We rent handling cells to foundries, moulders and machine shops. Each cell needs a floor-standing, long-reach six-axis industrial arm that unloads machines and stacks parts. Our units move to a new site several times a year, by crane or fork-lift, and are run by people who did not buy them. They get knocked, splashed with coolant and driven into their end of travel. If the base axis overruns at full speed, the damage must be in cheap parts that a fitter can change on site.

The arm bolts to our existing cell plate, which has four M16 threads on a 300 mm square. It runs from our control cabinet. The gripper's hoses and cables form a bundle up to 40 mm thick. It must reach the tool without hanging beside the forearm, where renters tear it off.

| Need | Target or limit |
|---|---|
| Load, gripper included | 12 kg |
| Load moment at the wrist | 22 N·m bending or rolling, 9.8 N·m about the tool's axis |
| Reach, base axis to wrist centre | 2,272 mm |
| Base axis | at least 300° of travel, 180°/s |
| Return to a taught point | within 0.1 mm |
| Mass of the arm | at most 280 kg |
| Foot on the cell plate | within 380 mm square |
| Supply | 400 V three-phase, 1 kW on average |
| Protection | IP54; forearm and wrist IP67 |
| Manufacturing cost, without cabinet | at most €12,000 |
| Volume | 1,000 a year |

The designer's answer:

**What a full stretch costs**

The load weighs 12 × 9.81 = 118 N. A moment of 22 N·m puts its centre 187 mm beyond the wrist centre. I number the axes J1 to J6 from the floor.

I split the reach into 75 mm from J1 to J2, 840 mm of lower arm, and a forearm 1,340 mm long and 215 mm above J3. The last two give √(1,340² + 215²) = 1,357 mm, so the total is 2,272 mm.

My estimated link masses are 50 kg for the lower arm, 27 kg for the elbow, 20 kg for the forearm with wrist body, and 3 kg for the head. Stretched out level, they load J2 with about 196 + 249 + 335 + 66 N·m, and the payload adds 118 × 2.38 = 281 N·m. That is some 1,130 N·m. The same sum at J3 gives about 420 N·m.

A 12 N·m motor through 121:1 gives 1,452 N·m before losses, and I rate J2 at 1,200. J3 has 5 N·m through 105:1, or 525 N·m before losses, rated at 430. So J2 needs no balancer.

I considered driving J3 from the shoulder through a parallel link. It would take the 6 kg J3 motor off the elbow and save 6 × 9.81 × 0.84 = 49 N·m at J2. That is 4 % of its rating, bought with two more pivots for renters to neglect. The motor stays at the elbow.

Worm gears would be cheap, but their friction works against the 1 kW average. J1 to J3 get bought cycloidal reducers, whose own bearings carry the links.

**Keeping the hoses inside**

The usual place for wrist motors is behind the elbow, with nested shafts through the forearm. Here a pipe with a 50 mm bore and 56 mm outside runs down the middle, inside a 68 mm bore at J4. The 6 mm left around it holds two flat cables, but not two shafts with bearings.

I therefore put the J5 and J6 motors in a box at the forearm's front end, beside the passage. At 1.05 kg each and about 1.1 m out, they cost J3 some 23 N·m. The wrist stands on one side only, so the hoses leave the forearm through a scoop and enter the hollow head from behind.

J4 has a 0.64 N·m motor, an 18:54 spur pair and a 20:1 hypoid set: 38 N·m before losses, rated 30. It needs 22 N·m for the load and about 6 for the side-hung wrist and the head. J5 has 0.48 N·m through 38/18 × 50 = 106:1, rated 35. It must bear the J6 torque as well, so it needs 22 + 9.8 + 1 = 33 N·m. J6 has 51:1 and is rated 17 N·m against 9.8.

J6 is driven across the J5 axis by a mitre pair, so its motor also turns whenever J5 does. With both at full speed it runs (120 + 75) × 50.7 = 9,900 rpm, just under its 10,000 limit.

**The base axis and its crashes**

Cables must also rise through J1, so its reducer is hollow and its motor stands off centre on the turret. A 30-tooth pinion and a 100-tooth gear ahead of the 36:1 reducer make 120:1. At 210°/s the motor turns 4,200 rpm of its 4,500.

These teeth bear on the return to a point. With hobbed flanks the pair would have 0.24 mm of play: 0.24/100/36 × 2,272 = 0.15 mm at the wrist. Ground flanks have 0.08 mm, which makes 0.05 mm. I pay for grinding here and, with €12,000 to keep to, leave the smaller spur gears hobbed.

For overruns, a dog of 25 mm S355 plate hangs under the turret and meets an M16 bolt on the base 172.7° either way. Its finger tapers from 24 to 14 mm, so it should bend and absorb the swing, which I estimate at 1.7 kJ. Yet its root yields at 25 × 24²/4 × 355 = 1.28 million N·mm, so 1.7 kJ takes 76° of bend, and it slips off the bolt near 45°. Root and overlap must grow, so the bolt must be taller, and strong enough to spare its thread in the base. To stop the swing within 45°, or 0.785 rad, the root would have to yield at 1.7/0.785 = 2.17 million N·mm. With 33 mm from the root down to the bolt's top, that pushes the bolt with 66 kN instead of 39, and a taller bolt shortens those 33 mm. A seat in the base that bears this, and a finger that bends so far without cracking, have still to be worked out. Two M12 screws free it.

**Iron below, aluminium above**

The base, turret and lower arm are sand-cast ductile iron. At 1,000 a year patterns pay, while welding and straightening each piece would not. An aluminium lower arm of the same shape would save torque at J2, but flex about 170/70 = 2.4 times as much, and J2 can carry the iron. The lower arm is hollow, with 8 mm walls and round openings where its core comes out.

From the elbow outward every kilogram counts twice, so the main housings are cast A356. The forearm tube is 115 mm across with 5 mm walls and a 107 mm waist. Even the whole J3 peak of 1,100 N·m gives only 1,100,000/40,400 = 27 MPa at the waist. Castings have 1.5° of draft on most faces, and are machined at seats, bores and faces that pass close to others.

Hubs and flanges are turned. The J5 hub and tool flange are 42CrMo4, because seal lips run on them. Spur gears are hobbed from 16MnCr5. Hypoid and mitre sets come from a gear maker in lapped pairs. Brackets and the connector box are laser-cut sheet. The motor hood and the J3 and J4 covers are ABS mouldings, cheap to replace after a knock, with steel sleeves under their screws.

**Cables and sealing**

Power and signals enter sockets on a welded box behind the base. The J1 and J2 leads go up the J1 pipe to a clip. Everything for the elbow and beyond runs in one 22 mm conduit, looped round the shoulder and clipped to the outer side of the lower arm. At J4 two flat cables lie in three and a half slack turns, enough for ±200°. They have plugs at both ends, so they can be changed alone.

The wrist is one oil bath behind lip seals. The forearm's side cover closes on a gasket and a foam strip, and a V-ring closes the J4 chamber at the rear.

**Building and servicing it**

The J1 reducer goes into the turret, and the turret on to the base. The lower arm, elbow and forearm follow. The wrist is built and shimmed on the bench and mounted in front of its motors. The harness goes in along the way, and the hood comes last.

In service, four screws free the hood over the J1 and J2 motors, and six open the box with the wrist motors. The base has M12 threads for four lifting eyes and four transport brackets.

**Check against the brief**

- Load of 12 kg: to be tested. By calculation J2 holds 1,130 of 1,200 N·m and J3 420 of 430, but a metre or so of gripper hose in the forearm can use up J3's last 10. The forearm holds 1.34 m of it, at a guess 2 kg. That adds 2 × 9.81 × 0.7 = 14 N·m at J3 and 30 at J2, which makes 434 and 1,160. Holding still has no losses to overcome, so it takes 434/105 = 4.1 of the J3 motor's 5 N·m. Lifting at full stretch passes the 430 by 1 %, for moments that the 1,100 N·m peak covers. The motors' heat over a long cycle out there must be tested, and J3 needs a stronger motor if its own runs too hot. The masses are estimates, so weigh the first forearm.
- Wrist moments: met by calculation at J6, 9.8 of 17 N·m. To be tested at J4, 28 of 30, and at J5, 33 of 35, because the drag of their seals comes out of the last 2 N·m.
- Reach: met, 2,272 mm.
- Base axis: met, 340° and 210°/s.
- Return to a point: to be tested. J1's gear play alone can take 0.05 mm. J5's hypoid pair, lapped to 0.02 mm of play, adds 0.02/34 × 187 = 0.11 mm at the load's centre wherever weight doesn't hold its teeth to one side. The controller must therefore approach each point from the same side.
- Mass: met by estimate, 250 of 280 kg with harness and grease: 100 for the links listed above and 150 for all below them.
- Foot: met, 343 mm square on the 300 mm pattern. The connector box overhangs it at the rear.
- Crane and fork-lift: not met until there is a transport frame, then to be tested. All eight threads are in the base, below the arm's centre of mass, so the folded arm must be kept from tipping in the slings. A frame bolted to the base's threads must carry the eyes above that centre, and pockets that lock to the forks. The folded pose, the frame's members and the size of your forks have still to be settled.
- Supply: 400 V met; the 1 kW average is to be tested. Your cabinet must have six servo outputs, 90 V for the brakes and a line for each encoder; whether it does is still to be asked.
- IP54 and IP67: to be tested, once the elbow is closed. The conduit enters it through an open slot of 176 × 48 mm, so coolant can reach the flat cables' plug. A cover that seals round the conduit has still to be drawn.
- Hose bundle: met for size, with bores of at least 50 mm all the way. The hoses' life at the ends of J5's ±140° is to be tested.
- Overrun: not met until the dog and its stop bolt are larger and the bolt's seat in the base bears their push, then to be tested. Dog and screws are renewed on site, but the stop bolt and J1 reducer must be inspected too.
- Cost and volume: not costed, so €12,000 isn't shown. Castings, reducers, motors and gear sets must be quoted before release, and their makers asked if they can supply 1,000 a year. Iron castings, moulded covers, hobbed spur gears beyond J1, and one type of motor for J1 and J2 and another for J5 and J6 help to keep the cost down.

Four weak spots stay open:

- J2 and J3 have seats for hard stops but none fitted, and J4 to J6 have not even seats, so the controller alone limits all five. Renters will hit those ends. J4 to J6 therefore get safety-rated limits, which the cabinet's controller must offer and which are set before the first run. J2 and J3 must get stops, which keep J3 within one turn. Plain blocks on the seats won't do: at full stretch and 210°/s the arm and its load carry at least 1.16 kJ about J2. Stopping that within 3°, or 8.2 mm at the seats, takes 1,160/0.0082 = 141,000 N, and the two M10 screws there shear at some 85,000. A buffer that gives way by the same 3° is pushed as hard, so it needs stronger mounts or more travel. Buffers and their mounts have still to be worked out.
- Near −100° the lower arm would graze the connector box. It is clear down to −97° while J1 is between −5° and −80°. The controller therefore halts J2 at −94° at any J1 angle, which costs 6° of travel. J2's rear stop must bring it to rest within the 3° that are left; if its buffer needs more, the halt must come sooner.
- The 50 mm bore leaves no room for an ISO 9409 tool pattern, so grippers need an adapter. Its pattern must be agreed with you, and its mass comes out of the 12 kg.
- The conduit's loops lie outside the shoulder and elbow, where they can still be caught. They need guards that leave them room to move.

**What the model still lacks**

The model that follows has no transport frame, no larger dog and stop bolt, no stronger seat for that bolt, no tool adapter, no cover on the elbow's slot, no guards for the conduit's loops, and no stops for J2 and J3 yet, so its J3 still turns through 475°. All of them hold up its release.

design.py (build123d, millimetres) builds the pieces and their assembly, and ends with product, the parts list, where each made piece names the folder of its shop programs. Its other words: bodies: what moves as one, the first standing still; joins: how the copies of a body hold; joints: a tree, each at 0 in the pose drawn; stops: copies that meet at the end of a range; couples: gears, screws, belts and cables; cables: drawn only; order: each copy with the way it comes from, and how far; show: about six seconds of the product at work; stands: false if it is held, hung or bolted down; mounted: what a wall, door or bench holds; part_of: the larger machine; carries: the load of its use; yearly: how many are made in a year; spec: the ratings, loads, sizes and flows of such a product; drives: what moves each axis; tools: tool points with their payload. Part 1 of 5:

FILE: design.py
"""Six-axis industrial arm with a hollow forearm and wrist: 12 kg at 2272 mm."""
import functools
import math
from typing import NamedTuple

from build123d import *


# ---------------------------------------------------------------- axes
J2_AHEAD, J2_HIGH, ARM_LENGTH = 75, 425, 840
J4_HIGH, FOREARM_LENGTH, FLANGE_AHEAD = 215, 1340, 75
J2_POSE, J3_POSE = -15, 4
DRAFT = 1.5
ADD, CUT, KEEP = Mode.ADD, Mode.SUBTRACT, Mode.INTERSECT


# ---------------------------------------------------------------- sketch helpers
def slope(degrees):
    return math.tan(math.radians(degrees))


def polar(radius, degrees, about=(0, 0)):
    return about[0] + radius * math.cos(math.radians(degrees)), about[1] + radius * math.sin(math.radians(degrees))


def pcd(diameter, count, first=0):
    """Places on a pitch circle."""
    return [polar(diameter / 2, first + 360 * k / count) for k in range(count)]


def rect(x0, x1, y0, y1, radius=0):
    return [(x0, y0, radius), (x1, y0, radius), (x1, y1, radius), (x0, y1, radius)]


def centred(half, at=(0, 0), radius=0):
    return rect(at[0] - half[0], at[0] + half[0], at[1] - half[1], at[1] + half[1], radius)


def both_sides(half):
    """An outline from its half above the x axis, listed from +x to -x."""
    return [*half, *((x, -y, *r) for x, y, *r in reversed(half) if y)]


def along_x(x=0, y=0, z=0, way=1):
    """A plane that faces along x; its own x is the link's y."""
    return Plane((x, y, z), (0, 1, 0), (way, 0, 0))


def along_y(y=0, x=0, z=0, way=1):
    """A plane that faces along y; its own x is the link's x."""
    return Plane((x, y, z), (1, 0, 0), (0, way, 0))


def along_z(z=0, x=0, y=0, way=1):
    return Plane((x, y, z), (1, 0, 0), (0, 0, way))


SIDE = along_y(0, way=-1)  # a link seen from its right: x ahead, y up


def flipped(plane):
    return Plane(plane.origin, plane.x_dir, -plane.z_dir)


def moved(plane, x=0, y=0, z=0):
    return Plane(plane.from_local_coords((x, y, z)), plane.x_dir, plane.z_dir)


def outline(corners, plane=Plane.XY):
    """A sketch through corners (x, y) or (x, y, radius); a number gives a circle of that diameter."""
    if not isinstance(corners, list):
        return Face(Wire.make_circle(corners / 2, plane))
    points, turns = [Vector(*c[:2]) for c in corners], []
    for k, corner in enumerate(corners):
        at, radius = points[k], corner[2] if len(corner) > 2 else 0
        back, on = (points[k - 1] - at).normalized(), (points[(k + 1) % len(points)] - at).normalized()
        half = math.radians(back.get_angle(on)) / 2
        run = radius / math.tan(half)
        turns.append([at + back * run, at + (back + on).normalized() * (radius / math.sin(half) - radius), at + on * run] if radius else [at])
    edges = []
    for turn, following in zip(turns, turns[1:] + turns[:1]):
        if len(turn) > 1:
            edges.append(Edge.make_three_point_arc(*map(plane.from_local_coords, turn)))
        if (following[0] - turn[-1]).length > 1e-6:
            edges.append(Edge.make_line(plane.from_local_coords(turn[-1]), plane.from_local_coords(following[0])))
    return Face(Wire(edges))


def inset(corners, by):
    """The outline drawn in all round: a wall, or draft."""
    if not isinstance(corners, list):
        return corners - 2 * by
    points, out = [Vector(*c[:2]) for c in corners], []
    hand = math.copysign(1, sum(a.cross(b).Z for a, b in zip(points, points[1:] + points[:1])))
    for k, corner in enumerate(corners):
        a, b = (points[k] - points[k - 1]).normalized(), (points[(k + 1) % len(points)] - points[k]).normalized()
        at = points[k] + Vector(-a.Y - b.Y, a.X + b.X) * (hand * by / (1 + a.dot(b)))
        radius = corner[2] if len(corner) > 2 else 0
        out.append((at.X, at.Y, radius and max(radius - by * math.copysign(1, hand * a.cross(b).Z), 0.5)))
    return out


# ---------------------------------------------------------------- features, used inside BuildPart
def block(corners, z0, z1, plane=Plane.XY, mode=ADD):
    extrude(outline(corners, plane.offset(z0)), z1 - z0, plane.z_dir, mode=mode)


def stack(levels, plane=Plane.XY, mode=ADD, ruled=True):
    """A loft through (height, outline) levels."""
    add(Solid.make_loft([outline(corners, plane.offset(z)).outer_wire() for z, corners in levels], ruled), mode=mode)


def drafted(corners, z0, z1, plane=Plane.XY, mode=ADD, edge=0, draft=DRAFT):
    """The outline at z0, narrowing toward z1, where its edge is broken."""
    lean = slope(draft) * abs(z1 - z0)
    rim = [(z1 - math.copysign(edge, z1 - z0), inset(corners, lean - slope(draft) * edge))] if edge else []
    stack([(z0, corners), *rim, (z1, inset(corners, lean + edge))], plane, mode)


def turned(profile, plane=Plane.XY, mode=ADD):
    """A revolve about the plane's normal through corners (diameter, height) or (diameter, height, radius)."""
    side = Plane(plane.origin, plane.x_dir, -plane.y_dir)
    revolve(outline([(d / 2, *rest) for d, *rest in profile], side), Axis(plane.origin, plane.z_dir), mode=mode)


def ring(bore, outside, z0, z1, edge=0):
    """The profile of a ring or disc with chamfered edges."""
    rim = [(outside - 2 * edge, z0), (outside, z0 + edge), (outside, z1 - edge), (outside - 2 * edge, z1)] if edge else [(outside, z0), (outside, z1)]
    hole = [(bore + 2 * edge, z1), (bore, z1 - edge), (bore, z0 + edge), (bore + 2 * edge, z0)] if edge and bore else [(bore, z1), (bore, z0)]
    return rim + hole


def bore(plane, *steps, lead=0.5):
    """A stepped bore below the plane: (diameter, depth) from the widest down, with a lead-in."""
    profile, top = [(0, 0), (steps[0][0] + 2 * lead, 0)], lead
    for diameter, depth in steps:
        profile += [(diameter, -top), (diameter, -depth)]
        top = depth
    turned([*profile[:1], *profile[1 + (not lead):], (0, -top)], plane, CUT)


def sink(places, steps, point=True):
    """The same drilled hole below each place: (diameter, top, bottom) steps, ending in the drill's point."""
    corners = [(d / 2, z) for d, top, bottom in steps for z in (top, bottom)]
    tip = steps[-1][2] - point * steps[-1][0] / 2 * slope(20)
    hole = Solid.revolve(outline([(0, steps[0][1]), *corners, (0, tip)], Plane.XZ), 360, Axis.Z)
    add([hole.moved(place) for place in places], mode=CUT)


def drill(plane, spots, diameter, depth, point=True):
    sink([moved(plane, *spot).location for spot in spots], [(diameter, 0, -depth)], point)


# ISO 261 coarse pitch, clearance hole, counterbore, ISO 4762 head and key
METRIC = {3: (0.5, 3.4, 6, 5.5, 2.5), 4: (0.7, 4.5, 8, 7, 3), 5: (0.8, 5.5, 9.5, 8.5, 4), 6: (1, 6.6, 11, 10, 5), 8: (1.25, 9, 14.5, 13, 6),
          10: (1.5, 11, 17.5, 16, 8), 12: (1.75, 13.5, 19.5, 18, 10), 16: (2, 18, 26, 24, 14)}
BUTTON = {4: (7.6, 2.2, 2.5), 5: (9.5, 2.75, 3), 6: (10.5, 3.3, 4), 8: (14, 4.4, 5), 10: (17.5, 5.5, 6)}  # ISO 7380 head, height and key
LOCK_WASHER = {4: 0.5, 5: 0.6, 6: 0.7, 8: 0.8}  # ribbed, as wide as the head and captive under it, on screws with a short grip


class Bolts(NamedTuple):
    """A set of screws in a joint's frame: their heads bear at z = head and look the given way; grip lies between head and thread."""
    size: int
    length: int
    grip: float
    head: float
    way: int
    spots: list
    button: bool = False
    locked: bool = False

    @property
    def washer(self):
        return LOCK_WASHER[self.size] if self.locked else 0

    @property
    def thread(self):
        return self.length - self.grip + 2 * METRIC[self.size][0]

    @property
    def drilled(self):
        return self.thread + 2.5 * METRIC[self.size][0]

    def places(self, frame=Plane.XY, down=0):
        return [Plane(frame.from_local_coords((x, y, self.head - self.way * down)), frame.x_dir, frame.z_dir * self.way).location for x, y in self.spots]


def tap(bolts, frame=Plane.XY, through=0):
    blind = [(bolts.size, 0, -bolts.thread), (bolts.size - METRIC[bolts.size][0], -bolts.thread, -bolts.drilled)]
    sink(bolts.places(frame, bolts.grip), [(bolts.size, 0, -through)] if through else blind, not through)


def clear(bolts, frame=Plane.XY, sunk=0):
    _, hole, counterbore, _, _ = METRIC[bolts.size]
    sink(bolts.places(frame), [(counterbore, sunk, 0)] * bool(sunk) + [(hole, 0, -bolts.grip)], False)


def pierce(bolts, frame, sheet):
    """Holes for the self-clinching nuts of the screws."""
    sink(bolts.places(frame, bolts.grip), [(CLINCH[bolts.size][0], 0, -sheet)], False)


def port(plane, depth):
    """A grease or oil way, tapped for its plug."""
    sink([plane.location], [(PORT, 1, -PORT_THREAD), (PORT - PORT_PITCH, -PORT_THREAD, -depth)])


class Mark(NamedTuple):
    """A witness notch in a face, from one radius out to another; the two of a joint line up at its zero."""
    face: Plane
    inner: float
    outer: float
    degrees: float

    def cut(self):
        along = Plane(self.face.origin, self.face.from_local_coords(polar(1, self.degrees)) - self.face.origin, self.face.z_dir)
        block(rect(self.inner - MARK_WIDE / 2, self.outer + MARK_WIDE / 2, -MARK_WIDE / 2, MARK_WIDE / 2, MARK_WIDE / 2), -MARK_DEEP, 0, along, CUT)


MARK_WIDE, MARK_DEEP = 2, 1.5
CLINCH = {4: (5.4, 7.9, 2), 6: (8.7, 11, 4)}  # shank, body and height
PORT, PORT_PITCH, PORT_THREAD, PORT_PLUG = 8, 1, 11, 8  # for a DIN 906 plug


def keyway(shaft, z0, z1, mode=CUT):
    """A DIN 6885 key standing in its shaft, or its way in the hub."""
    width, proud = KEYS[shaft]
    play, room = (KEY_PLAY, KEY_ROOM) if mode == CUT else (0, 0)
    block(rect(0, shaft / 2 + proud + room, -(width + play) / 2, (width + play) / 2), z0, z1, mode=mode)


KEYS = {11: (4, 1.5), 19: (6, 2.5), 28: (8, 3)}
KEY_PLAY, KEY_ROOM = 0.07, 0.3  # across an h9 key in a D10 way, and over its back
PRESSURE_ANGLE, HOBBED, GROUND, LAPPED = 20, 0.06, 0.02, 0.005  # how much thinner each kind of tooth is than half the pitch, in modules


def flank(module, teeth, thinned):
    """(radius, half angle) up one involute flank."""
    involute = lambda angle: math.tan(angle) - angle
    pitch = module * teeth / 2
    base, root = pitch * math.cos(math.radians(PRESSURE_ANGLE)), pitch - 1.25 * module
    half = (math.pi / 2 - thinned) / teeth + involute(math.radians(PRESSURE_ANGLE))
    low = max(base, root)
    radii = [low + (pitch + module - low) * (k / 5) ** 1.4 for k in range(6)]
    return [(root, half)] * (root < base) + [(r, half - involute(math.acos(base / r))) for r in radii]


def gear_outline(module, teeth, z, thinned):
    side, edges = flank(module, teeth, thinned), []
    for k in range(teeth):
        at = lambda r, angle: Vector(*polar(r, math.degrees(angle) + 360 * k / teeth), z)
        up, down = [at(r, -a) for r, a in side], [at(r, a) for r, a in reversed(side)]
        edges += [Edge.make_line(*up[:2])] * (len(side) - 6) + [Edge.make_spline(up[-6:]), Edge.make_three_point_arc(up[-1], at(side[-1][0], 0), down[0]), Edge.make_spline(down[:6])]
        edges += [Edge.make_line(*down[-2:])] * (len(side) - 6) + [Edge.make_line(down[-1], at(side[0][0], 2 * math.pi / teeth - side[0][1]))]
    return Face(Wire(edges))


def meshed(toward, teeth):
    """The turn that puts a gap of the pinion on the line to its wheel."""
    return Rot(0, 0, toward + 180 / teeth)


# ---------------------------------------------------------------- standard parts
@functools.cache
def make_screw(size, length, button=False, washer=0):
    head, high, key = BUTTON[size] if button else (METRIC[size][3], size, METRIC[size][4])
    crown = [(head, 0.15 * high), (0.88 * head, 0.45 * high), (0.42 * head, high)] if button else [(head, 0.9 * high), (head - 0.18 * size, high)]
    with BuildPart() as part:
        turned([(0, -length), (size - 1, -length), (size, 0.5 - length), (size, 0), (head, 0), *crown, (0, high)], along_z(washer))
        block(pcd(key * 1.155, 6), 0.45 * high, high, along_z(washer), CUT)
        if washer:  # its ribs are left off
            turned([(0, 0), (head, 0), (head - washer, washer), (0, washer)])
    return part.part


def screws(bolts, frame=Plane.XY):
    return [place * make_screw(bolts.size, bolts.length, bolts.button, bolts.washer) for place in bolts.places(frame)]


@functools.cache
def make_ring(inside, outside, high, edge=0):
    """A washer, a dowel or one ring of a ball bearing."""
    with BuildPart() as part:
        turned(ring(inside, outside, 0, high, edge))
    return part.part


def make_spring_pin(diameter, length):
    with BuildPart() as part:  # ISO 8752, as it sits in its hole
        turned(ring(0.6 * diameter, diameter, -length / 2, length / 2, 0.05 * diameter))
        block(centred((0.05 * diameter, diameter / 2), (0, diameter / 2)), -length, length, mode=CUT)
    return part.part


LIMITER_FLANGE, LIMITER_SLIT = 0.5, 0.3


@functools.cache
def make_limiter(inside, outside, flange, length):
    """A split steel sleeve, as it sits in its hole in a plastic cover: the screw bears on its flange, so the plastic does not creep."""
    with BuildPart() as part:
        turned([(inside, 0), (outside - 0.6, 0), (outside, 0.3), (outside, length), (flange, length), (flange, length + LIMITER_FLANGE), (inside, length + LIMITER_FLANGE)])
        block(rect(-LIMITER_SLIT / 2, LIMITER_SLIT / 2, 0, flange), 0, length + LIMITER_FLANGE, mode=CUT)
    return part.part


def limiters(bolts, size, frame=Plane.XY):
    return [place * make_limiter(*size, bolts.grip) for place in bolts.places(frame, bolts.grip)]


def on_limiters(bolts):
    return bolts._replace(head=bolts.head + bolts.way * LIMITER_FLANGE, grip=bolts.grip + LIMITER_FLANGE)


def limiter_holes(bolts, size, frame=Plane.XY, past=0):
    sink(bolts.places(frame), [(size[1], past, -bolts.grip - past)], False)


@functools.cache
def make_clinch_nut(size):
    shank, body, high = CLINCH[size]
    with BuildPart() as part:
        turned([(size, -0.9), (shank, -0.9), (shank, 0), (body, 0), (body, high), (size, high)])
    return part.part


def clinch_nuts(bolts, frame, sheet):
    return [place * Rot(180, 0, 0) * make_clinch_nut(bolts.size) for place in bolts.places(frame, bolts.grip + sheet)]


@functools.cache
def make_port_plug():
    with BuildPart() as part:
        turned(ring(0, PORT, -PORT_PLUG, 0, 0.6))
        block(pcd(4 * 1.155, 6), -4, 0, mode=CUT)
    return part.part


@functools.cache
def make_cable_bush(hole, inside, wall, barbed=False):
    """A rubber bush with its rim on z = 0; a barb holds it in a thin wall."""
    back = [(hole + 1.6, -wall), (hole - 1, -wall - 2), (inside, -wall - 2)] if barbed else [(inside, -wall)]
    with BuildPart() as part:
        turned([(inside, 2), (hole + 3.8, 2), (hole + 5, 1.4), (hole + 5, 0), (hole, 0), (hole, -wall), *back])
    return part.part


SHIM, SHIM_RING = 0.5, (15, 21)  # DIN 988; each one's thickness is picked at assembly
BEARINGS = {7202: (15, 22.8, 22.9, 35, 11), 7902: (15, 21.4, 21.5, 28, 7)}  # angular contact: bore, inner ring, outer ring, outside, width
DOWEL, DOWEL_LONG, DOWEL_HOLE = 4, 10, 7
DIAMOND_SHANK, DIAMOND_HEAD, DIAMOND_LAND, DIAMOND_NECK = DOWEL + 0.02, DOWEL - 0.01, 0.8, (3, 0.5)  # p6 and g6, in H7 holes


def make_shim():
    return make_ring(*SHIM_RING, SHIM)


def make_dowel(length=DOWEL_LONG):
    return make_ring(0, DOWEL, length, 0.4)


@functools.cache
def make_diamond_pin():
    """The mate of a dowel that stands off along y: its shank is pressed in, and its head bears on two lands, so that it only clocks the piece."""
    half, land, shank, (neck, neck_long) = DOWEL / 2, DIAMOND_LAND / 2, DOWEL_LONG / 2, DIAMOND_NECK
    with BuildPart() as part:
        turned([(0, 0), (DIAMOND_SHANK - 0.8, 0), (DIAMOND_SHANK, 0.4), (DIAMOND_SHANK, shank), (neck, shank), (neck, shank + neck_long), (DIAMOND_HEAD, shank + neck_long),
                (DIAMOND_HEAD, DOWEL_LONG - 0.5), (DIAMOND_HEAD - 1, DOWEL_LONG), (0, DOWEL_LONG)])
        for way in (-1, 1):
            block([(-half, way * land), (0, way * (half - land)), (half, way * land), (half, way * DOWEL), (-half, way * DOWEL)], shank + neck_long, DOWEL_LONG, mode=CUT)
    return part.part


def make_inner_ring(number):
    return make_ring(*BEARINGS[number][:2], BEARINGS[number][4])


def make_outer_ring(number):
    return make_ring(*BEARINGS[number][2:], 0.3)


@functools.cache
def make_seal(shaft, outside, width):
    """A DIN 3760 seal with a dust lip, open toward the grease at +z."""
    room = outside - shaft
    section = [(0.93, 0), (1, 0.1), (1, 0.9), (0.93, 1), (0.74, 1), (0.72, 0.28), (0.36, 0.28), (0.36, 0.88), (0.23, 0.95), (0, 0.72), (0.2, 0.28), (0.01, 0.06), (0.03, 0)]
    with BuildPart() as part:
        turned([(shaft + a * room, b * width) for a, b in section])
    return part.part


O_RING_CORD, FACE_CORD = 3, 1.5


@functools.cache
def make_o_ring(inside, cord=O_RING_CORD):
    with BuildPart() as part:
        Torus((inside + cord) / 2, cord / 2)
    return part.part


def face_seat(pilot):
    """The counterbore in which a flange squeezes the O-ring round its pilot by a fifth."""
    return pilot + 4, 0.8 * FACE_CORD


FACE_RING = Pos(0, 0, face_seat(0)[1] / 2)


CONDUIT, CLIP_WIDE, CLIP_REACH = 22, 16, 22


@functools.cache
def make_conduit_clip():
    """A rubber-lined P-clip: its screw on the origin, its conduit along y."""
    side = along_y(0, CLIP_REACH, CONDUIT / 2 + 3)
    with BuildPart() as part:
        block(rect(-8, CLIP_REACH, -CLIP_WIDE / 2, CLIP_WIDE / 2), 0, 2)
        block(CONDUIT + 5.6, -CLIP_WIDE / 2 + 0.5, CLIP_WIDE / 2 - 0.5, side)
        block(CONDUIT + 0.4, -CLIP_WIDE, CLIP_WIDE, side, CUT)
        drill(along_z(2), [(0, 0)], METRIC[6][1], 2, False)
    return part.part


GLANDS = {12: (14, 19, 6), 20: (22, 24, 10), 40: (45, 37, CONDUIT)}  # thread: spanner, height and cable
GLAND_PITCH, GLAND_THREAD, GLAND_NUT = 1.5, 8, 4


@functools.cache
def make_gland(size):
    """A cable gland: its hexagon on z = 0, its thread toward -z."""
    spanner, high, cable = GLANDS[size]
    with BuildPart() as part:
        for z0, z1 in ((0, 0.24 * high), (0.36 * high, 0.75 * high)):
            block(pcd(spanner * 1.155, 6), z0, z1)
        turned([(0, -GLAND_THREAD), (size, -GLAND_THREAD), (size, 1), (spanner - 1, 1), (spanner - 1, high, 0.2 * high), (cable, high), (0, high)])
        block(cable, -GLAND_THREAD, high, mode=CUT)
    return part.part


@functools.cache
def make_gland_nut(size, sheet):
    with BuildPart() as part:
        block(pcd(GLANDS[size][0] * 1.155, 6), -sheet - GLAND_NUT, -sheet)
        block(size, -sheet - GLAND_NUT, -sheet, mode=CUT)
    return part.part


CLIP_BOLT = Bolts(6, 12, 2, 2, 1, [(0, 0)], locked=True)
GREASE_PLUG = Bolts(10, 10, 0, 0, 1, [(0, 0)], True)


# ---------------------------------------------------------------- servo motors: flange face on z = 0, shaft toward +z, with its own oil seal
class Motor(NamedTuple):
    flange: int
    plate: int
    pilot: int
    circle: int
    screw: int
    length: int
    shaft: int
    shaft_length: int
    rating: str
    grams: int
    pin: int = 0

    @property
    def body(self):
        flats = min(self.flange, self.circle - METRIC[self.screw][3] - 2)
        cut = flats / math.sqrt(2) - self.flange / 2
        return both_sides([(self.flange / 2, cut), (cut, self.flange / 2), (-cut, self.flange / 2), (-self.flange / 2, cut)])

    @property
    def brake_at(self):
        return -round(0.62 * self.length)

    @property
    def encoder_at(self):
        return -round(0.82 * self.length)

    @property
    def plug(self):
        return round(0.22 * self.flange)

    @property
    def socket_sizes(self):
        return round(1.05 * self.plug), round(0.7 * self.plug)

    def sockets(self):
        """Where the power and brake lead and the encoder lead end, on the +x side."""
        return (self.flange / 2 + self.plug, 0, (self.brake_at + self.encoder_at) / 2), (self.flange / 2 + self.plug / 2, 0, (self.encoder_at - self.length) / 2)


BIG_MOTOR = Motor(130, 14, 110, 145, 8, 236, 28, 52, "2.5 kW 400 V, 12 N m, 4500 rpm", 13000)
J3_MOTOR = Motor(100, 10, 80, 115, 6, 184, 19, 40, "1.4 kW 400 V, 5 N m, 5000 rpm", 6000)
J4_MOTOR = Motor(60, 7, 50, 70, 4, 98, 10, 27, "0.2 kW 400 V, 0.64 N m, 5000 rpm", 1300, 3)
WRIST_MOTOR = Motor(40, 5, 30, 46, 3, 170, 8, 26, "0.4 kW 400 V, 0.48 N m at 8000 rpm, 10000 rpm at most", 1050, 2)
PILOT_HIGH, CROSS_PIN = 3, along_x(z=11)
J1_WASHER, J1_PINION_END = (8.4, 36, 5), BIG_MOTOR.shaft_length + 0.5  # the pinion stands past the shaft's end, so that the washer clamps it to the shoulder
J1_END_BOLT = Bolts(8, 20, J1_PINION_END + J1_WASHER[2] - BIG_MOTOR.shaft_length, J1_PINION_END + J1_WASHER[2], 1, [(0, 0)], True, locked=True)


@functools.cache
def make_motor_stator(motor):
    half = motor.flange / 2
    with BuildPart() as part:
        block(rect(-half, half, -half, half, motor.screw), -motor.plate, 0)
        block(motor.body, motor.brake_at, -motor.plate)
        turned(ring(0, motor.pilot - 0.02, -1, PILOT_HIGH, 0.5))
        bore(along_z(motor.brake_at, way=-1), (motor.flange * 0.5, -motor.brake_at - motor.plate - 2), (motor.shaft + 2.06, PILOT_HIGH - motor.brake_at), lead=0)
        drill(Plane.XY, pcd(motor.circle, 4, 45), METRIC[motor.screw][1], motor.plate, False)
    return part.part


@functools.cache
def make_motor_brake(motor):
    with BuildPart() as part:
        block(inset(motor.body, 0.6), motor.encoder_at, motor.brake_at)
        turned(ring(0, motor.socket_sizes[0], motor.flange / 2 - 2, motor.sockets()[0][0], 1), along_x(z=motor.sockets()[0][2]))
        bore(along_z(motor.brake_at), (motor.flange * 0.66, 5), (motor.shaft + 2.06, motor.brake_at - motor.encoder_at), lead=0)
    return part.part


@functools.cache
def make_motor_encoder(motor):
    with BuildPart() as part:
        drafted(inset(motor.body, motor.flange * 0.07), motor.encoder_at, -motor.length, edge=motor.flange * 0.05, draft=5)
        turned(ring(0, motor.socket_sizes[1], motor.flange * 0.3, motor.sockets()[1][0], 0.6), along_x(z=motor.sockets()[1][2]))
        bore(along_z(motor.encoder_at), (motor.flange * 0.45, 9), lead=0)
    return part.part


@functools.cache
def make_motor_rotor(motor):
    journal, magnets, disc, scale_disc = motor.shaft + 2, motor.flange * 0.5 - 1.5, motor.flange * 0.62, motor.flange * 0.4
    front, brake, scale_at = -motor.plate - 2.1, motor.brake_at, motor.encoder_at - 4
    with BuildPart() as part:
        turned([(0, motor.shaft_length), (motor.shaft - 1, motor.shaft_length), (motor.shaft, motor.shaft_length - 0.5), (motor.shaft, PILOT_HIGH + 2), (journal, PILOT_HIGH + 2), (journal, front),
                (magnets, front), (magnets, brake + 4), (journal, brake + 4), (journal, brake - 0.1), (disc, brake - 0.1), (disc, brake - 4.9), (journal, brake - 4.9),
                (journal, scale_at), (scale_disc, scale_at), (scale_disc, scale_at - 2), (0, scale_at - 2)])
        if motor.pin:
            block(motor.pin, -motor.shaft, motor.shaft, CROSS_PIN, CUT)
        else:
            keyway(motor.shaft, motor.shaft_length * 0.4, motor.shaft_length - 2, ADD)
        if motor == BIG_MOTOR:
            tap(J1_END_BOLT)
    return part.part


PLUG_THREAD = 7


def plug_outlet(size):
    """Where the lead leaves an angled plug."""
    return 1.5 * size, 0, 0.55 * size


@functools.cache
def make_angled_plug(size):
    """A keyed plug whose nut screws on to the end of a socket at z = 0; its lead leaves along x."""
    reach, _, high = plug_outlet(size)
    with BuildPart() as part:
        turned([(size, -PLUG_THREAD), (size + 5, -PLUG_THREAD), (size + 5, 3), (size, 4), (size, size, size / 5), (0, size), (0, 0), (size, 0)])
        turned(ring(0, 0.75 * size, 0, reach, 2), along_x(z=high))
    return part.part


# ---------------------------------------------------------------- cycloidal reducers: along their joint's axis, the output toward -z
# Their main bearings and oil seals, and the windows by which grease passes through their carriers, are inside the bought units
class Reducer(NamedTuple):
    rim: int
    spigot: int
    body: int
    carrier: int
    input: int
    output_at: int
    rim_at: int
    seat_at: int
    end_at: int
    ratio: int
    case_bolts: Bolts
    carrier_bolts: Bolts


J1_REDUCER = Reducer(262, 220, 220, 200, 100, 172, 178, 228, 240, 36, Bolts(10, 55, 39, 189, -1, pcd(240, 8, 16.5)), Bolts(12, 45, 22, 150, -1, pcd(150, 8, 22.5)))
J2_REDUCER = Reducer(222, 186, 176, 160, 46, -141, -136, -120, -66, 121, Bolts(8, 25, 7.5, -127.5, -1, pcd(204, 12, 15)), Bolts(12, 80, 62, -79, 1, pcd(84, 12, 15)))
J3_REDUCER = Reducer(168, 136, 126, 112, 34, -114, -109, -88, -54, 105, Bolts(6, 30, 14.5, -102.5, -1, pcd(153, 12, 15)), Bolts(8, 65, 51, -63, 1, pcd(62, 12, 15)))
SPIGOT_LONG, GROOVE_AT = 11, 5.5
J1_INPUT_TOP, J1_BORE = 257, 76
J1_GEAR_BOLTS = Bolts(5, 20, 9.5, J1_INPUT_TOP + 9.5, 1, pcd(88, 6))


def race(diameter, z0, z1, step, play=0):
    """A running face with the shoulder that its bearings hold."""
    return [(diameter, z0), (diameter, z0 + 12 + play), (diameter + step, z0 + 12 + play), (diameter + step, z1 - 12 - play), (diameter, z1 - 12 - play), (diameter, z1)]


def make_reducer_case(unit):
    seat, spigot = unit.seat_at, unit.spigot - 0.03
    groove = [(spigot, seat + GROOVE_AT - 2), (unit.spigot - 5, seat + GROOVE_AT - 2), (unit.spigot - 5, seat + GROOVE_AT + 2), (spigot, seat + GROOVE_AT + 2)]
    tail = [(unit.body, seat + SPIGOT_LONG), (unit.body, unit.end_at)] if unit.body < unit.spigot else []
    end = tail[-1][1] if tail else seat + SPIGOT_LONG
    with BuildPart() as part:
        turned([(unit.rim - 2, unit.rim_at), (unit.rim, unit.rim_at + 1), (unit.rim, seat - 1), (unit.rim - 2, seat), (spigot, seat), *groove, (spigot, seat + SPIGOT_LONG - 1), (spigot - 2, seat + SPIGOT_LONG), *tail,
                (unit.carrier + 0.1, end), *reversed(race(unit.carrier + 0.1, unit.rim_at, unit.end_at, -12, 0.05)[:-1])])
        clear(unit.case_bolts, sunk=unit.case_bolts.head - unit.rim_at)
        Mark(along_z(unit.rim_at, way=-1), unit.rim / 2 - 4, unit.rim / 2, 90 * (unit == J1_REDUCER)).cut()
    return part.part


def make_reducer_carrier(unit):
    outside = race(unit.carrier - 0.02, unit.rim_at, unit.end_at, -12)
    with BuildPart() as part:
        turned([(unit.input + 0.1, unit.output_at), (unit.carrier - 1, unit.output_at), (unit.carrier - 0.02, unit.output_at + 0.5), *outside[1:],
                *reversed(race(unit.input + 0.1, unit.rim_at + 8, unit.end_at, 6)[1:])])
        if unit == J1_REDUCER:
            tap(unit.carrier_bolts)
        else:
            clear(unit.carrier_bolts, sunk=unit.end_at - unit.carrier_bolts.head)
    return part.part


def make_reducer_input(unit, top, motor=None):
    outside = race(unit.input, unit.rim_at + 8, unit.end_at, 6, 0.05)[:-1]
    with BuildPart() as part:
        turned([(0, outside[0][1]), *outside, (unit.input, top), (0, top)])
        if motor:
            bore(along_z(top), (motor.shaft + 0.02, motor.shaft_length))
            keyway(motor.shaft, top - motor.shaft_length, top)
        else:
            bore(along_z(top), (J1_BORE, top - unit.rim_at))
            tap(J1_GEAR_BOLTS)
    return part.part


# ---------------------------------------------------------------- base
FOOTPRINT, FOOT_PITCH, FOOT_HIGH = 343, 300, 22
BASE_SHOULDER, BASE_TOP, BASE_NECK, BASE_REAR, BASE_WALL, BASE_CEILING = 160, 176, 248, -173, 10, 147
BASE_LOW = both_sides([(194, 0, 270), (122, 152, 12), (-116, 152, 30), (-150, 90, 30)])
BASE_HIGH = both_sides([(152, 0, 140), (64, 128, 12), (-62, 128, 30), (-132, 60, 30)])
BASE_TAIL = rect(BASE_REAR, -20, -119, 119, 8)
STOP_LUG, LUG_LOW = both_sides([(173, 44, 8), (128, 74, 8), (100, 74, 4)]), 127
CORNER = FOOTPRINT / 2
FOOT_PLATE = both_sides([(166, 106, 10), (CORNER, 124, 10), (CORNER, CORNER, 22), (118, CORNER, 10), (102, 163, 10), (-102, 163, 10), (-118, CORNER, 10), (-CORNER, CORNER, 22)])
FOOT_SPOTS = pcd(FOOT_PITCH * math.sqrt(2), 4, 45)  # for M16, ISO 273 clearance
FLOOR_BOLTS = Bolts(16, FOOT_HIGH + 2, FOOT_HIGH + 2, FOOT_HIGH + 2, 1, FOOT_SPOTS)  # their ends, which lie in the cell's base plate, are left off
FOOT_SPOTFACE, BOX_MIDDLE, CEILING_PAD = 32, 110, 178
PIPE_PILOT, J1_PIPE, J1_PIPE_BORE, J1_PIPE_TOP = 74, 70, 60, 293
J1_PIPE_BOLTS = Bolts(5, 20, 8, J1_REDUCER.carrier_bolts.head - 8, -1, pcd(87, 4, 45))
J1_OUTLET, J1_OUTLET_FROM = along_y(BASE_NECK / 2 - 0.6, z=165.5), 44  # the grease outlet, and the radius at which it leaves the reducer's bore
BOX_FRAME = Plane((BASE_REAR + BOX_MIDDLE * slope(DRAFT), 0, BOX_MIDDLE), (0, 1, 0), (-1, 0, slope(DRAFT)))  # the connector box: z toward the rear, y down
BOX_WIDE, BOX_HIGH, BOX_DEEP, BOX_SHEET, BOX_BEND = 250, 186, 63, 2.5, 2.5
BOX_WINDOW = rect(-80, 80, -22, 72, 12)
BOX_BOLTS = Bolts(6, 14, BOX_SHEET, BOX_SHEET, 1, [(x, y) for x in (-94, 94) for y in (-18, 62)], locked=True)
LUG_TOP, TAIL_TOP, STOP_RADIUS = BASE_SHOULDER + 3, BASE_SHOULDER - 4, 150
STOP_BOLT = Bolts(16, 20, 0, LUG_TOP, 1, [(STOP_RADIUS, 0)])  # its head is the hard stop of J1
# M12 threads for four DIN 580 eye bolts and four transport brackets, on both sides of the centre of mass
FRONT_EYES, REAR_EYES = (Bolts(12, 20, 0, z, 1, [(x, -y), (x, y)]) for x, y, z in ((140, 44, LUG_TOP), (-135, 92, TAIL_TOP)))
TAIL_WALL, PAD_X, PAD_FACE, PAD_TOP, PAD_WALL = 13, 100, 159, 41, 26
PAD_HOLES = Bolts(12, 16, 0, PAD_FACE, 1, [(-PAD_X, 0), (PAD_X, 0)])
PAD_SIDES = [along_y(0, z=29, way=way) for way in (-1, 1)]
BASE_PORT = Plane((35, -131, 144), (1, 0, 0), (0, -1, slope(9.5))), 14  # a spare port and its depth
BASE_MARK = Mark(along_z(BASE_TOP), BASE_NECK / 2 - 5, BASE_NECK / 2, -90)


@functools.cache
def base_skin():
    with BuildPart() as skin:
        drafted(FOOT_PLATE, 0, FOOT_HIGH, edge=2)
        stack([(FOOT_HIGH - 3, BASE_LOW), (BASE_SHOULDER - 4, inset(BASE_HIGH, -1)), (BASE_SHOULDER, inset(BASE_HIGH, 3))])
        fillet(skin.edges(Select.NEW), 4)
        drafted(BASE_TAIL, 0, TAIL_TOP, edge=6)
        drafted(STOP_LUG, LUG_LOW, LUG_TOP, edge=3)
        drafted(BASE_NECK, BASE_SHOULDER - 10, BASE_TOP)
        for x, y, _ in centred((PAD_X, PAD_FACE - 11)):  # pads for the transport brackets
            drafted(centred((16, 11), (x, y), 6), FOOT_HIGH - 4, PAD_TOP, edge=2)
    return skin.part


@functools.cache
def base_core():
    with BuildPart() as core:
        stack([(-30, inset(BASE_LOW, BASE_WALL + 3)), (FOOT_HIGH, inset(BASE_LOW, BASE_WALL + 2)), (BASE_CEILING - 8, inset(BASE_HIGH, BASE_WALL - 4)), (BASE_CEILING, inset(BASE_HIGH, BASE_WALL + 4))])
        drafted(rect(BASE_REAR + 19, -60, -105, 105, 14), -29, TAIL_TOP - TAIL_WALL, edge=6)
        block(BOX_WINDOW, -40, 10, BOX_FRAME)
        drafted(PIPE_PILOT - 6, BASE_CEILING - 5, BASE_TOP + 25)
    return core.part


@functools.cache
def make_base():
    with BuildPart() as part:
        add(base_skin())
        add(base_core(), mode=CUT)
        bore(along_z(BASE_TOP), (J1_REDUCER.carrier, BASE_TOP - J1_REDUCER.output_at), (PIPE_PILOT, BASE_TOP - BASE_CEILING))
        block(CEILING_PAD, BASE_CEILING - 1, J1_REDUCER.carrier_bolts.head, mode=CUT)
        bore(along_z(J1_REDUCER.carrier_bolts.head, way=-1), face_seat(PIPE_PILOT), lead=0)
        port(J1_OUTLET, J1_OUTLET.origin.Y - J1_OUTLET_FROM)
        drill(along_z(J1_REDUCER.output_at), [(0, J1_OUTLET_FROM)], PORT - PORT_PITCH, J1_REDUCER.output_at - J1_OUTLET.origin.Z + 2)
        clear(J1_REDUCER.carrier_bolts)
        tap(J1_PIPE_BOLTS)
        tap(BOX_BOLTS, BOX_FRAME)
        tap(STOP_BOLT)
        tap(FRONT_EYES)
        tap(REAR_EYES, through=TAIL_WALL + 2)
        for side in PAD_SIDES:
            tap(PAD_HOLES, side, PAD_WALL)
        port(*BASE_PORT)
        BASE_MARK.cut()
        sink(FLOOR_BOLTS.places(down=3), [(FOOT_SPOTFACE, 2, 0), (METRIC[16][1], 0, -FOOT_HIGH)], False)
    return part.part


def j1_pipe_profile():
    seat = J1_REDUCER.carrier_bolts.head
    return [(J1_PIPE_BORE + 3, seat - 8), (99, seat - 8), (100, seat - 7.5), (100, seat), (PIPE_PILOT - 0.04, seat), (PIPE_PILOT - 0.04, seat + 19), (J1_PIPE, seat + 23),
            (J1_PIPE, J1_PIPE_TOP - 4), (J1_PIPE - 3, J1_PIPE_TOP), (J1_PIPE_BORE + 3, J1_PIPE_TOP), (J1_PIPE_BORE, J1_PIPE_TOP - 1.5), (J1_PIPE_BORE, seat - 6.5)]


def make_j1_pipe():
    with BuildPart() as part:  # the seal's track is hardened, then plunge-ground with the pilot
        turned(j1_pipe_profile())
        clear(J1_PIPE_BOLTS)
    return part.part


# ---------------------------------------------------------------- connector box
# Two bent halves lie crosswise in each other and are TIG-welded all round; the panel closes on a gasket, and every cable leaves by a gland
BOX_GASKET, BOX_GASKET_GAP = 3, 2  # free and as fitted
BOX_RIM = BOX_DEEP - BOX_SHEET - BOX_GASKET_GAP
BOX_OPENING, PANEL_PLAN = centred((111, 70), radius=6), centred((BOX_WIDE / 2, BOX_HIGH / 2), radius=3)
GASKET_RIM = centred((BOX_WIDE / 2, BOX_HIGH / 2 - BOX_SHEET - BOX_BEND), radius=3)
PANEL_BOLTS = Bolts(4, 12, BOX_DEEP - BOX_RIM, BOX_DEEP, 1, [(x, y) for x in (-100, 0, 100) for y in (-79, 79)], True)
BOX_SIDE = Plane((-BOX_WIDE / 2, 0, 0), (0, -1, 0), (-1, 0, 0))
EARTH_BOLT = Bolts(6, 12, BOX_SHEET, 0, 1, [(-32, 20)], True, locked=True)  # on bare metal
EARTH_NUT_HIGH, EARTH_NUT_FLANGE, EARTH_WIRE = 6, 14.2, 4  # a DIN 6923 nut, and 4 mm2 over its insulation
EARTH_TAG, TAG_SHEET, TAG_BARREL, TAG_END = flipped(moved(BOX_SIDE, *EARTH_BOLT.spots[0], -BOX_SHEET)).location, 1, 5.6, 18.4
BOX_GLANDS = {"Conduit gland": (40, [(-16, 43)]), "Power gland": (20, [(-64, -6), (-64, 27)]), "Encoder gland": (12, [(-14, -11), (6, -11)])}
SOCKETS, SOCKET_BODY, SOCKET_PLATE = [(-62, 0), (-6, 0)], (17, 42), (22, 58)
BATTERY_AT, BATTERY_BODY, BATTERY_PLATE = (70, -14), (30, 34), (42, 46)
BATTERY_SPOTS = [(x, y) for x, y, _ in centred((35, 40), BATTERY_AT)]  # two for the case and two for its lid
SOCKET_BOLTS = Bolts(4, 10, 4, BOX_DEEP + 4, 1, [(x + u, y + v) for x, y in SOCKETS for u in (-16, 16) for v in (-52, 52)] + BATTERY_SPOTS[::2])
BATTERY_BOLTS = Bolts(4, 12, 7, BOX_DEEP + 7, 1, BATTERY_SPOTS[1::2])
PANEL_NUTS = (SOCKET_BOLTS, BATTERY_BOLTS)
AIR_AT, AIR_HOLE = (70, 54), 14
CELL, CELL_LONG, CELL_SPOTS = 26.2, 50, [(u, v) for u in (-14, 14) for v in (-14, 14)]


def channel(wide, z_web, z_tips, sheet, radius):
    """The section of a sheet with both edges bent up."""
    inner, half = z_web + math.copysign(sheet, z_tips - z_web), wide / 2
    return [(-half, z_tips), (-half, z_web, radius + sheet), (half, z_web, radius + sheet), (half, z_tips), (half - sheet, z_tips), (half - sheet, inner, radius), (sheet - half, inner, radius), (sheet - half, z_tips)]


BOX_INSIDE = BOX_HIGH / 2 - BOX_SHEET


def make_connector_box():
    """The back and the two sides."""
    tips = BOX_RIM - BOX_SHEET
    with BuildPart() as part:
        block(channel(BOX_WIDE, 0, tips, BOX_SHEET, BOX_BEND), -BOX_INSIDE, BOX_INSIDE, Plane.XZ)
        block([(-BOX_INSIDE, 0), (BOX_INSIDE, 0), (BOX_INSIDE, tips, BOX_BEND), (-BOX_INSIDE, tips, BOX_BEND)], -BOX_WIDE, BOX_WIDE, Plane.YZ, KEEP)
        for size, spots in BOX_GLANDS.values():
            drill(along_z(BOX_SHEET), spots, size + 0.3, BOX_SHEET, False)
        clear(BOX_BOLTS)
        clear(EARTH_BOLT, BOX_SIDE)
    return part.part


def make_box_frame():
    """The top, the bottom and the rim for the panel."""
    half, corner = BOX_WIDE / 2, BOX_SHEET + BOX_BEND
    with BuildPart() as part:
        block(channel(BOX_HIGH, BOX_RIM, 0, BOX_SHEET, BOX_BEND), -half, half, Plane.YZ)
        block([(-half, 0, corner), (half, 0, corner), (half, BOX_RIM), (-half, BOX_RIM)], -BOX_HIGH, BOX_HIGH, Plane.XZ, KEEP)
        block(BOX_OPENING, BOX_RIM - BOX_SHEET, BOX_RIM, mode=CUT)
        pierce(PANEL_BOLTS, Plane.XY, BOX_SHEET)
    return part.part


def make_box_gasket():
    with BuildPart() as part:
        block(GASKET_RIM, 0, BOX_GASKET)
        block(BOX_OPENING, 0, BOX_GASKET, mode=CUT)
        drill(along_z(BOX_GASKET), PANEL_BOLTS.spots, METRIC[4][1], BOX_GASKET, False)
    return part.part


def gland_places(name):
    return [BOX_FRAME.location * along_z(0, *spot, -1).location for spot in BOX_GLANDS[name][1]]


def make_earth_tag():
    with BuildPart() as part:
        block(12, 0, TAG_SHEET)
        block(rect(0, TAG_END - 5.6, -2.4, 2.4), 0, TAG_SHEET)
        turned(ring(TAG_BARREL - 2 * TAG_SHEET, TAG_BARREL, TAG_END - 6.2, TAG_END), along_x(z=TAG_BARREL / 2))
        block(6.4, 0, TAG_SHEET, mode=CUT)
    return part.part


def make_earth_nut():
    with BuildPart() as part:
        block(pcd(10 * 1.155, 6), 0, EARTH_NUT_HIGH)
        turned(ring(0, 11.6, 0, EARTH_NUT_HIGH, 0.6), mode=KEEP)
        turned([(0, 0), (EARTH_NUT_FLANGE, 0), (EARTH_NUT_FLANGE, 1.1), (9.6, 2), (0, 2)])  # its serration is left off
        block(EARTH_BOLT.size, 0, EARTH_NUT_HIGH, mode=CUT)
    return part.part


PANEL_WINDOWS = [inset(centred(body, at, 2), -0.5) for at, body in [*((at, SOCKET_BODY) for at in SOCKETS), (BATTERY_AT, BATTERY_BODY)]]


def make_connector_panel():
    with BuildPart() as part:
        block(PANEL_PLAN, BOX_DEEP - BOX_SHEET, BOX_DEEP)
        for window in PANEL_WINDOWS:
            block(window, BOX_DEEP - BOX_SHEET, BOX_DEEP, mode=CUT)
        drill(along_z(BOX_DEEP), [AIR_AT], AIR_HOLE + 0.3, BOX_SHEET, False)
        for bolts in PANEL_NUTS:
            pierce(bolts, Plane.XY, BOX_SHEET)
        clear(PANEL_BOLTS)
    return part.part


def make_base_socket():
    with BuildPart() as part:
        block(centred(SOCKET_PLATE, radius=4), 0, 4)
        block(centred(SOCKET_BODY, radius=2), -20, 0)
        block(centred((19, 46), radius=5), 4, 24)
        block(centred((16, 43), radius=3), 10, 24, mode=CUT)
        block(rect(10, 17, 36, 44), 10, 22)  # the key
        drill(along_z(4), [(x - SOCKETS[0][0], y) for x, y in SOCKET_BOLTS.spots[:4]], METRIC[4][1], 4, False)
    return part.part


def make_battery_case():
    with BuildPart() as part:
        block(centred(BATTERY_PLATE, radius=4), 0, 4)
        block(centred(BATTERY_BODY, radius=2), 1 - CELL_LONG, 0)
        drill(along_z(4), CELL_SPOTS, CELL + 0.4, CELL_LONG, False)
        drill(along_z(4, -BATTERY_AT[0], -BATTERY_AT[1]), BATTERY_SPOTS, METRIC[4][1], 4, False)
    return part.part


def make_battery_lid():
    with BuildPart() as part:
        block(centred(BATTERY_PLATE, radius=4), 4, 7)
        drafted(centred((29, 32), radius=5), 7, 12, edge=2)
        clear(BATTERY_BOLTS, along_z(-BOX_DEEP, -BATTERY_AT[0], -BATTERY_AT[1]))
        drill(along_z(7, -BATTERY_AT[0], -BATTERY_AT[1]), BATTERY_SPOTS[::2], METRIC[4][2], 3, False)
    return part.part


def make_panel_fitting(hole, sheet, body, high, passage=0):
    """A bulkhead socket or air union; its threaded tail passes the sheet."""
    with BuildPart() as part:
        block(pcd(hole * 1.5, 6), 0, 3)
        turned([(passage, -sheet - 12), (hole, -sheet - 12), (hole, 1), (body, 2), (body, high - 1), (body - 2, high), (passage, high)])
        if passage:
            block(passage, -sheet - 12, high, mode=CUT)
    return part.part


def make_panel_nut(hole, sheet):
    with BuildPart() as part:
        block(pcd(hole * 1.5, 6), -sheet - 3, -sheet)
        block(hole, -sheet - 3, -sheet, mode=CUT)
    return part.part

# ---------------------------------------------------------------- turret
TURRET_LOW, TURRET_RIM, TURRET_RING, TURRET_TRAY, GEAR_CEILING = J1_REDUCER.seat_at, 305, 303, 294, 276
J1_MODULE, J1_PINION_TEETH, J1_GEAR_TEETH, J1_GEAR_LOW, J1_GEAR_TOP = 2, 30, 100, 254, 272
J1_MOTOR_ANGLE, J1_MOTOR_SEAT, J1_MOTOR_PAD = 129, 308, 172
J1_MOTOR_AT = polar(J1_MODULE * (J1_PINION_TEETH + J1_GEAR_TEETH) / 2, J1_MOTOR_ANGLE)
J1_DRIVE = Plane((*J1_MOTOR_AT, J1_MOTOR_SEAT), (*polar(1, J1_MOTOR_ANGLE + 90), 0), (0, 0, -1))
J1_MOTOR_BOLTS = Bolts(8, 30, BIG_MOTOR.plate, -BIG_MOTOR.plate, -1, pcd(BIG_MOTOR.circle, 4, 45))
J1_SEAL = (J1_PIPE, 90, 10)
J1_PILOT_DEEP = 15  # it runs out above the floor of the pinion's room
J2_AXIS = along_y(0, J2_AHEAD, J2_HIGH)
J2_MOTOR_SEAT, J2_BARREL, J2_SEAT, J2_MOTOR_SPOTFACE = -45, 240, J2_REDUCER.rim + 4, 180
J2_DRIVE = Plane(J2_AXIS.from_local_coords((0, 0, J2_MOTOR_SEAT)), (0, 0, 1), (0, -1, 0))  # the motor's sockets point up
BOWL_RIM = [(199, -134, 14), (199, 88, 50), (100, 174, 80), (-110, 208, 70), (-196, 130, 60), (-205, -10, 50), (-84, -153, 110), (110, -153, 60)]
BOWL_BELLY = [(186, -116, 40), (191, 84, 56), (97, 169, 80), (-106, 200, 70), (-188, 125, 60), (-194, -8, 50), (-80, -150, 110), (100, -150, 60)]
BOWL_FOOT = [(*polar(157, 45 * k - 22.5), 135) for k in range(8)]
TRAY = [(174, -30, 12), (174, 80, 36), (92, 154, 50), (16, 166, 12), (16, 70, 20), (-70, 4, 30), (-180, 20, 12), (-180, -20, 20), (-88, -128, 20), (-60, -128, 8), (-60, -30, 10)]
FRONT_WALL = Plane((BOWL_RIM[0][0] - slope(DRAFT) * (TURRET_RIM - TURRET_TRAY), 0, TURRET_RIM), (0, 1, 0), (1, 0, slope(DRAFT)))
HOOD_WALL, HOOD_PAD, HOOD_PAD_TOP = 3.5, rect(46, 104, -94, -72, 5), 551
HOOD_TOP_BOLTS = Bolts(5, 16, 7, HOOD_PAD_TOP + 7, 1, [(J2_AHEAD + x, -83) for x in (-18, 18)], True)
HOOD_FRONT_BOLTS = Bolts(5, 12, HOOD_WALL, HOOD_WALL, 1, [(6, 105), (32, 56)], True)
TURRET_CLIP = Plane((-140, -98, 293), (-1, 0, 0), (0, -1, 0))
CLIP_SEAT = rect(-12, 22, -22, 22, 6.5)
J1_PLUG, PLUG_SEAT = along_z(TURRET_TRAY - 1, 45, 70), 20
J2_OUTLET = along_x(J2_AHEAD - J2_BARREL / 2 + 0.5, -85, J2_HIGH, -1), 33  # grease outlet and its depth
GATE_PAD = (-92, 205)  # where the casting is poured
DRAINS, DRAIN = [(156, 64), (-171, 4), (64, 146)], 8
J2_STOP_SEATS, J2_STOP_CAST, J2_STOP_FACE = (62, 104), -155, -152  # milled back, clear of the lower arm
J2_STOP_FLAT = rect(J2_STOP_SEATS[0] - 20, J2_STOP_SEATS[1] + 20, TURRET_LOW + 10, TURRET_RIM + 6, 10)
J2_STOP_HOLES = Bolts(10, 16, 0, -J2_STOP_FACE, 1, [(x, 268) for x in J2_STOP_SEATS])
PLATE_SEAT, PLATE_SHEET, PLATE_HALF = along_y(-150, 0, 249, -1), 2.5, (21, 9)
TURRET_PLATE_BOLTS = Bolts(4, 8, PLATE_SHEET, PLATE_SHEET, 1, [(-14, 0), (14, 0)], True)
# The dog under the turret's tail meets the stop on the base's lug 2.7 degrees past each end of J1. In a crash its tapered finger bends over and brakes the arm; it is then renewed. As drawn, it slips off the bolt before a full-speed swing has stopped
DOG_THICK, DOG_FINGER, DOG_ROOT, DOG_FLANGE, DOG_HALF = 25, 14, 24, 16, 48
DOG_BOLTS = Bolts(12, 35, DOG_FLANGE, TURRET_LOW - DOG_FLANGE, -1, [(-STOP_RADIUS, -36), (-STOP_RADIUS, 36)])
DOG_PAD = rect(-STOP_RADIUS - 14, -130, -DOG_HALF - 3, DOG_HALF + 3, 5)
DOG_HALF_PLAN = [(DOG_FINGER / 2, LUG_TOP + 3, 2), (DOG_FINGER / 2, LUG_TOP + 21, 10), (DOG_ROOT / 2, DOG_BOLTS.head, 8), (DOG_HALF, DOG_BOLTS.head, 2), (DOG_HALF, TURRET_LOW, 1)]
DOG_PLAN = [*DOG_HALF_PLAN, *((-y, z, r) for y, z, r in reversed(DOG_HALF_PLAN))]
J1_STOP = 180 - math.degrees(math.asin((DOG_FINGER + METRIC[STOP_BOLT.size][3]) / 2 / STOP_RADIUS))
# A clip on a bracket holds the leads of the J1 and J2 motors over the pipe
LEAD_SHEET, LEAD_BEND, LEAD_FACE, LEAD_FOOT, LEAD_TOP, LEAD_SIDES = 3, 3, 28, 62, 336, (-23, 19)
LEAD_BOLTS = Bolts(6, 12, LEAD_SHEET, TURRET_TRAY + LEAD_SHEET, 1, [(51, -14), (51, 10)], locked=True)
LEAD_CLIP = along_x(LEAD_FACE, -14, 325, -1)


def shoulder_section(radius):
    """The J2 housing seen along its axis: a barrel on a pedestal."""
    low = TURRET_TRAY - J2_HIGH
    foot, top = radius - slope(DRAFT) * low, radius * (1 - slope(DRAFT))
    return [(-foot, low), (foot, low), (top, radius, radius - 2), (-top, radius, radius - 2)]


@functools.cache
def turret_skin():
    face = lambda y, lean: Plane((J2_AHEAD, y, J2_HIGH), (1, 0, 0), (0, -1, slope(lean)))
    with BuildPart() as skin:
        turned([(0, TURRET_LOW), (TURRET_RING - 6, TURRET_LOW), (TURRET_RING, TURRET_LOW + 3), (TURRET_RING + 3, TURRET_TRAY - 1), (0, TURRET_TRAY - 1)])
        stack([(TURRET_LOW + 14, BOWL_FOOT), (TURRET_TRAY - 18, BOWL_BELLY), (TURRET_TRAY, BOWL_RIM)])
        drafted(BOWL_RIM, TURRET_TRAY, TURRET_RIM, edge=3)
        drafted(104, TURRET_TRAY - 2, TURRET_LOW + 3, along_z(0, *J1_MOTOR_AT), edge=6)
        drafted(TRAY, TURRET_RIM + 1, TURRET_TRAY, mode=CUT, edge=3, draft=5)
        drafted(J1_MOTOR_PAD, TURRET_TRAY - 2, J1_MOTOR_SEAT, along_z(0, *J1_MOTOR_AT))
        barrel = J2_BARREL / 2
        add(Solid.make_loft([outline(shoulder_section(r), face(y, lean)).outer_wire() for r, y, lean in ((barrel - 2, -124, DRAFT), (barrel, -121, DRAFT), (barrel, -46, -DRAFT), (barrel - 4, -41, -DRAFT))], True))
        cheek = [(-60, -11), (66, -11), (64, 34, 10), (14, 128, 10), (-56, 128)]
        add(Solid.make_loft([outline(cheek, plane).outer_wire() for plane in (FRONT_WALL, Plane((172, 0, TURRET_RIM - 0.1), (0, 1, 0), (1, 0, -slope(3))))], True))
        drafted(HOOD_PAD, HOOD_PAD_TOP - 16, HOOD_PAD_TOP)
        for end in (TURRET_RIM - 1, TURRET_TRAY - 14):
            drafted(rect(-13, 13, -3, 16, 4), TURRET_TRAY, end, along_z(0, *tuple(TURRET_CLIP.origin)[:2]), edge=2)
        for end in (TURRET_RIM - 1, TURRET_TRAY - 8):
            drafted(rect(GATE_PAD[0] - 27, GATE_PAD[0] + 27, GATE_PAD[1] - 16, GATE_PAD[1] + 2, 2), TURRET_TRAY, end)
        for x in J2_STOP_SEATS:  # seats for the J2 stops, which have still to be worked out
            drafted(centred((14, 19), (x, J2_STOP_CAST + 19), 4), TURRET_TRAY, TURRET_LOW + 16, edge=3)
        drafted(DOG_PAD, TURRET_TRAY - 2, TURRET_LOW)
    return skin.part


@functools.cache
def turret_cores():
    with BuildPart() as gears:
        turned([(0, TURRET_LOW - 30), (J1_REDUCER.spigot - 7, TURRET_LOW - 30), (J1_REDUCER.spigot - 5, TURRET_LOW), (J1_REDUCER.spigot - 8, GEAR_CEILING, 4),
                (J1_BORE - 6, GEAR_CEILING), (J1_BORE - 8, TURRET_RIM + 25), (0, TURRET_RIM + 25)])
        turned([(0, -25), (BIG_MOTOR.pilot - 8, -25), (BIG_MOTOR.pilot - 6, 0), (BIG_MOTOR.pilot - 7, 12), (76, 18), (73, J1_MOTOR_SEAT - TURRET_LOW - 13, 4), (0, J1_MOTOR_SEAT - TURRET_LOW - 13)], J1_DRIVE)
    with BuildPart() as shoulder:
        wide, narrow = J2_REDUCER.spigot - 5, BIG_MOTOR.pilot - 6
        turned([(0, -150), (wide, -150), (wide, J2_REDUCER.end_at + 2, 3), (narrow, J2_REDUCER.end_at + 2), (narrow, -12), (0, -12)], J2_AXIS)
        relief = outline(rect(J2_AHEAD - 104, J2_AHEAD + 92, TURRET_TRAY, J2_HIGH - 50, 6), SIDE.offset(24)) - outline(J2_REDUCER.rim, J2_AXIS.offset(-24))
        extrude(relief, 82, (0, -1, 0))
    return gears.part, shoulder.part


J2_MOTOR_BOLTS = J1_MOTOR_BOLTS._replace(length=25)


@functools.cache
def make_turret():
    with BuildPart() as part:
        add(turret_skin())
        add(turret_cores(), mode=CUT)
        bore(along_z(TURRET_LOW, way=-1), (J1_REDUCER.spigot, J1_PILOT_DEEP), lead=1)
        bore(along_z(GEAR_CEILING, way=-1), (J1_SEAL[1], J1_SEAL[2] + 1), (J1_BORE, TURRET_RIM - GEAR_CEILING))
        tap(J1_REDUCER.case_bolts)
        bore(flipped(J1_DRIVE), face_seat(BIG_MOTOR.pilot), (BIG_MOTOR.pilot, PILOT_HIGH + 3), lead=0)
        tap(J1_MOTOR_BOLTS, J1_DRIVE)
        block(J2_SEAT, -132, J2_REDUCER.seat_at, J2_AXIS, CUT)
        bore(flipped(J2_AXIS.offset(J2_REDUCER.seat_at)), (J2_REDUCER.spigot, SPIGOT_LONG + 1), lead=1)
        tap(J2_REDUCER.case_bolts, J2_AXIS)
        block(J2_MOTOR_SPOTFACE, J2_MOTOR_SEAT, J2_MOTOR_SEAT + 10, J2_AXIS, CUT)
        bore(flipped(J2_DRIVE), face_seat(BIG_MOTOR.pilot), (BIG_MOTOR.pilot, J2_MOTOR_SEAT - J2_REDUCER.end_at), lead=0)
        port(*J2_OUTLET)
        tap(J2_MOTOR_BOLTS, J2_DRIVE)
        tap(HOOD_TOP_BOLTS)
        tap(HOOD_FRONT_BOLTS, FRONT_WALL)
        block(CLIP_SEAT, 0, 8, TURRET_CLIP, CUT)
        tap(CLIP_BOLT, TURRET_CLIP)
        block(rect(GATE_PAD[0] - 30, GATE_PAD[0] + 30, GATE_PAD[1], GATE_PAD[1] + 5), TURRET_LOW, TURRET_RIM, mode=CUT)
        block(PLUG_SEAT, 0, 2, J1_PLUG, CUT)
        drill(along_z(TURRET_TRAY), DRAINS, DRAIN, TURRET_TRAY - TURRET_LOW, False)
        tap(GREASE_PLUG, J1_PLUG, J1_PLUG.origin.Z - GEAR_CEILING)
        tap(DOG_BOLTS)
        tap(LEAD_BOLTS)
        block(J2_STOP_FLAT, -J2_STOP_FACE, -J2_STOP_CAST + 1, SIDE, CUT)
        tap(J2_STOP_HOLES, SIDE)
        block(inset(centred(PLATE_HALF, radius=2), -3), 0, 6, PLATE_SEAT, CUT)
        tap(TURRET_PLATE_BOLTS, PLATE_SEAT)
    return part.part
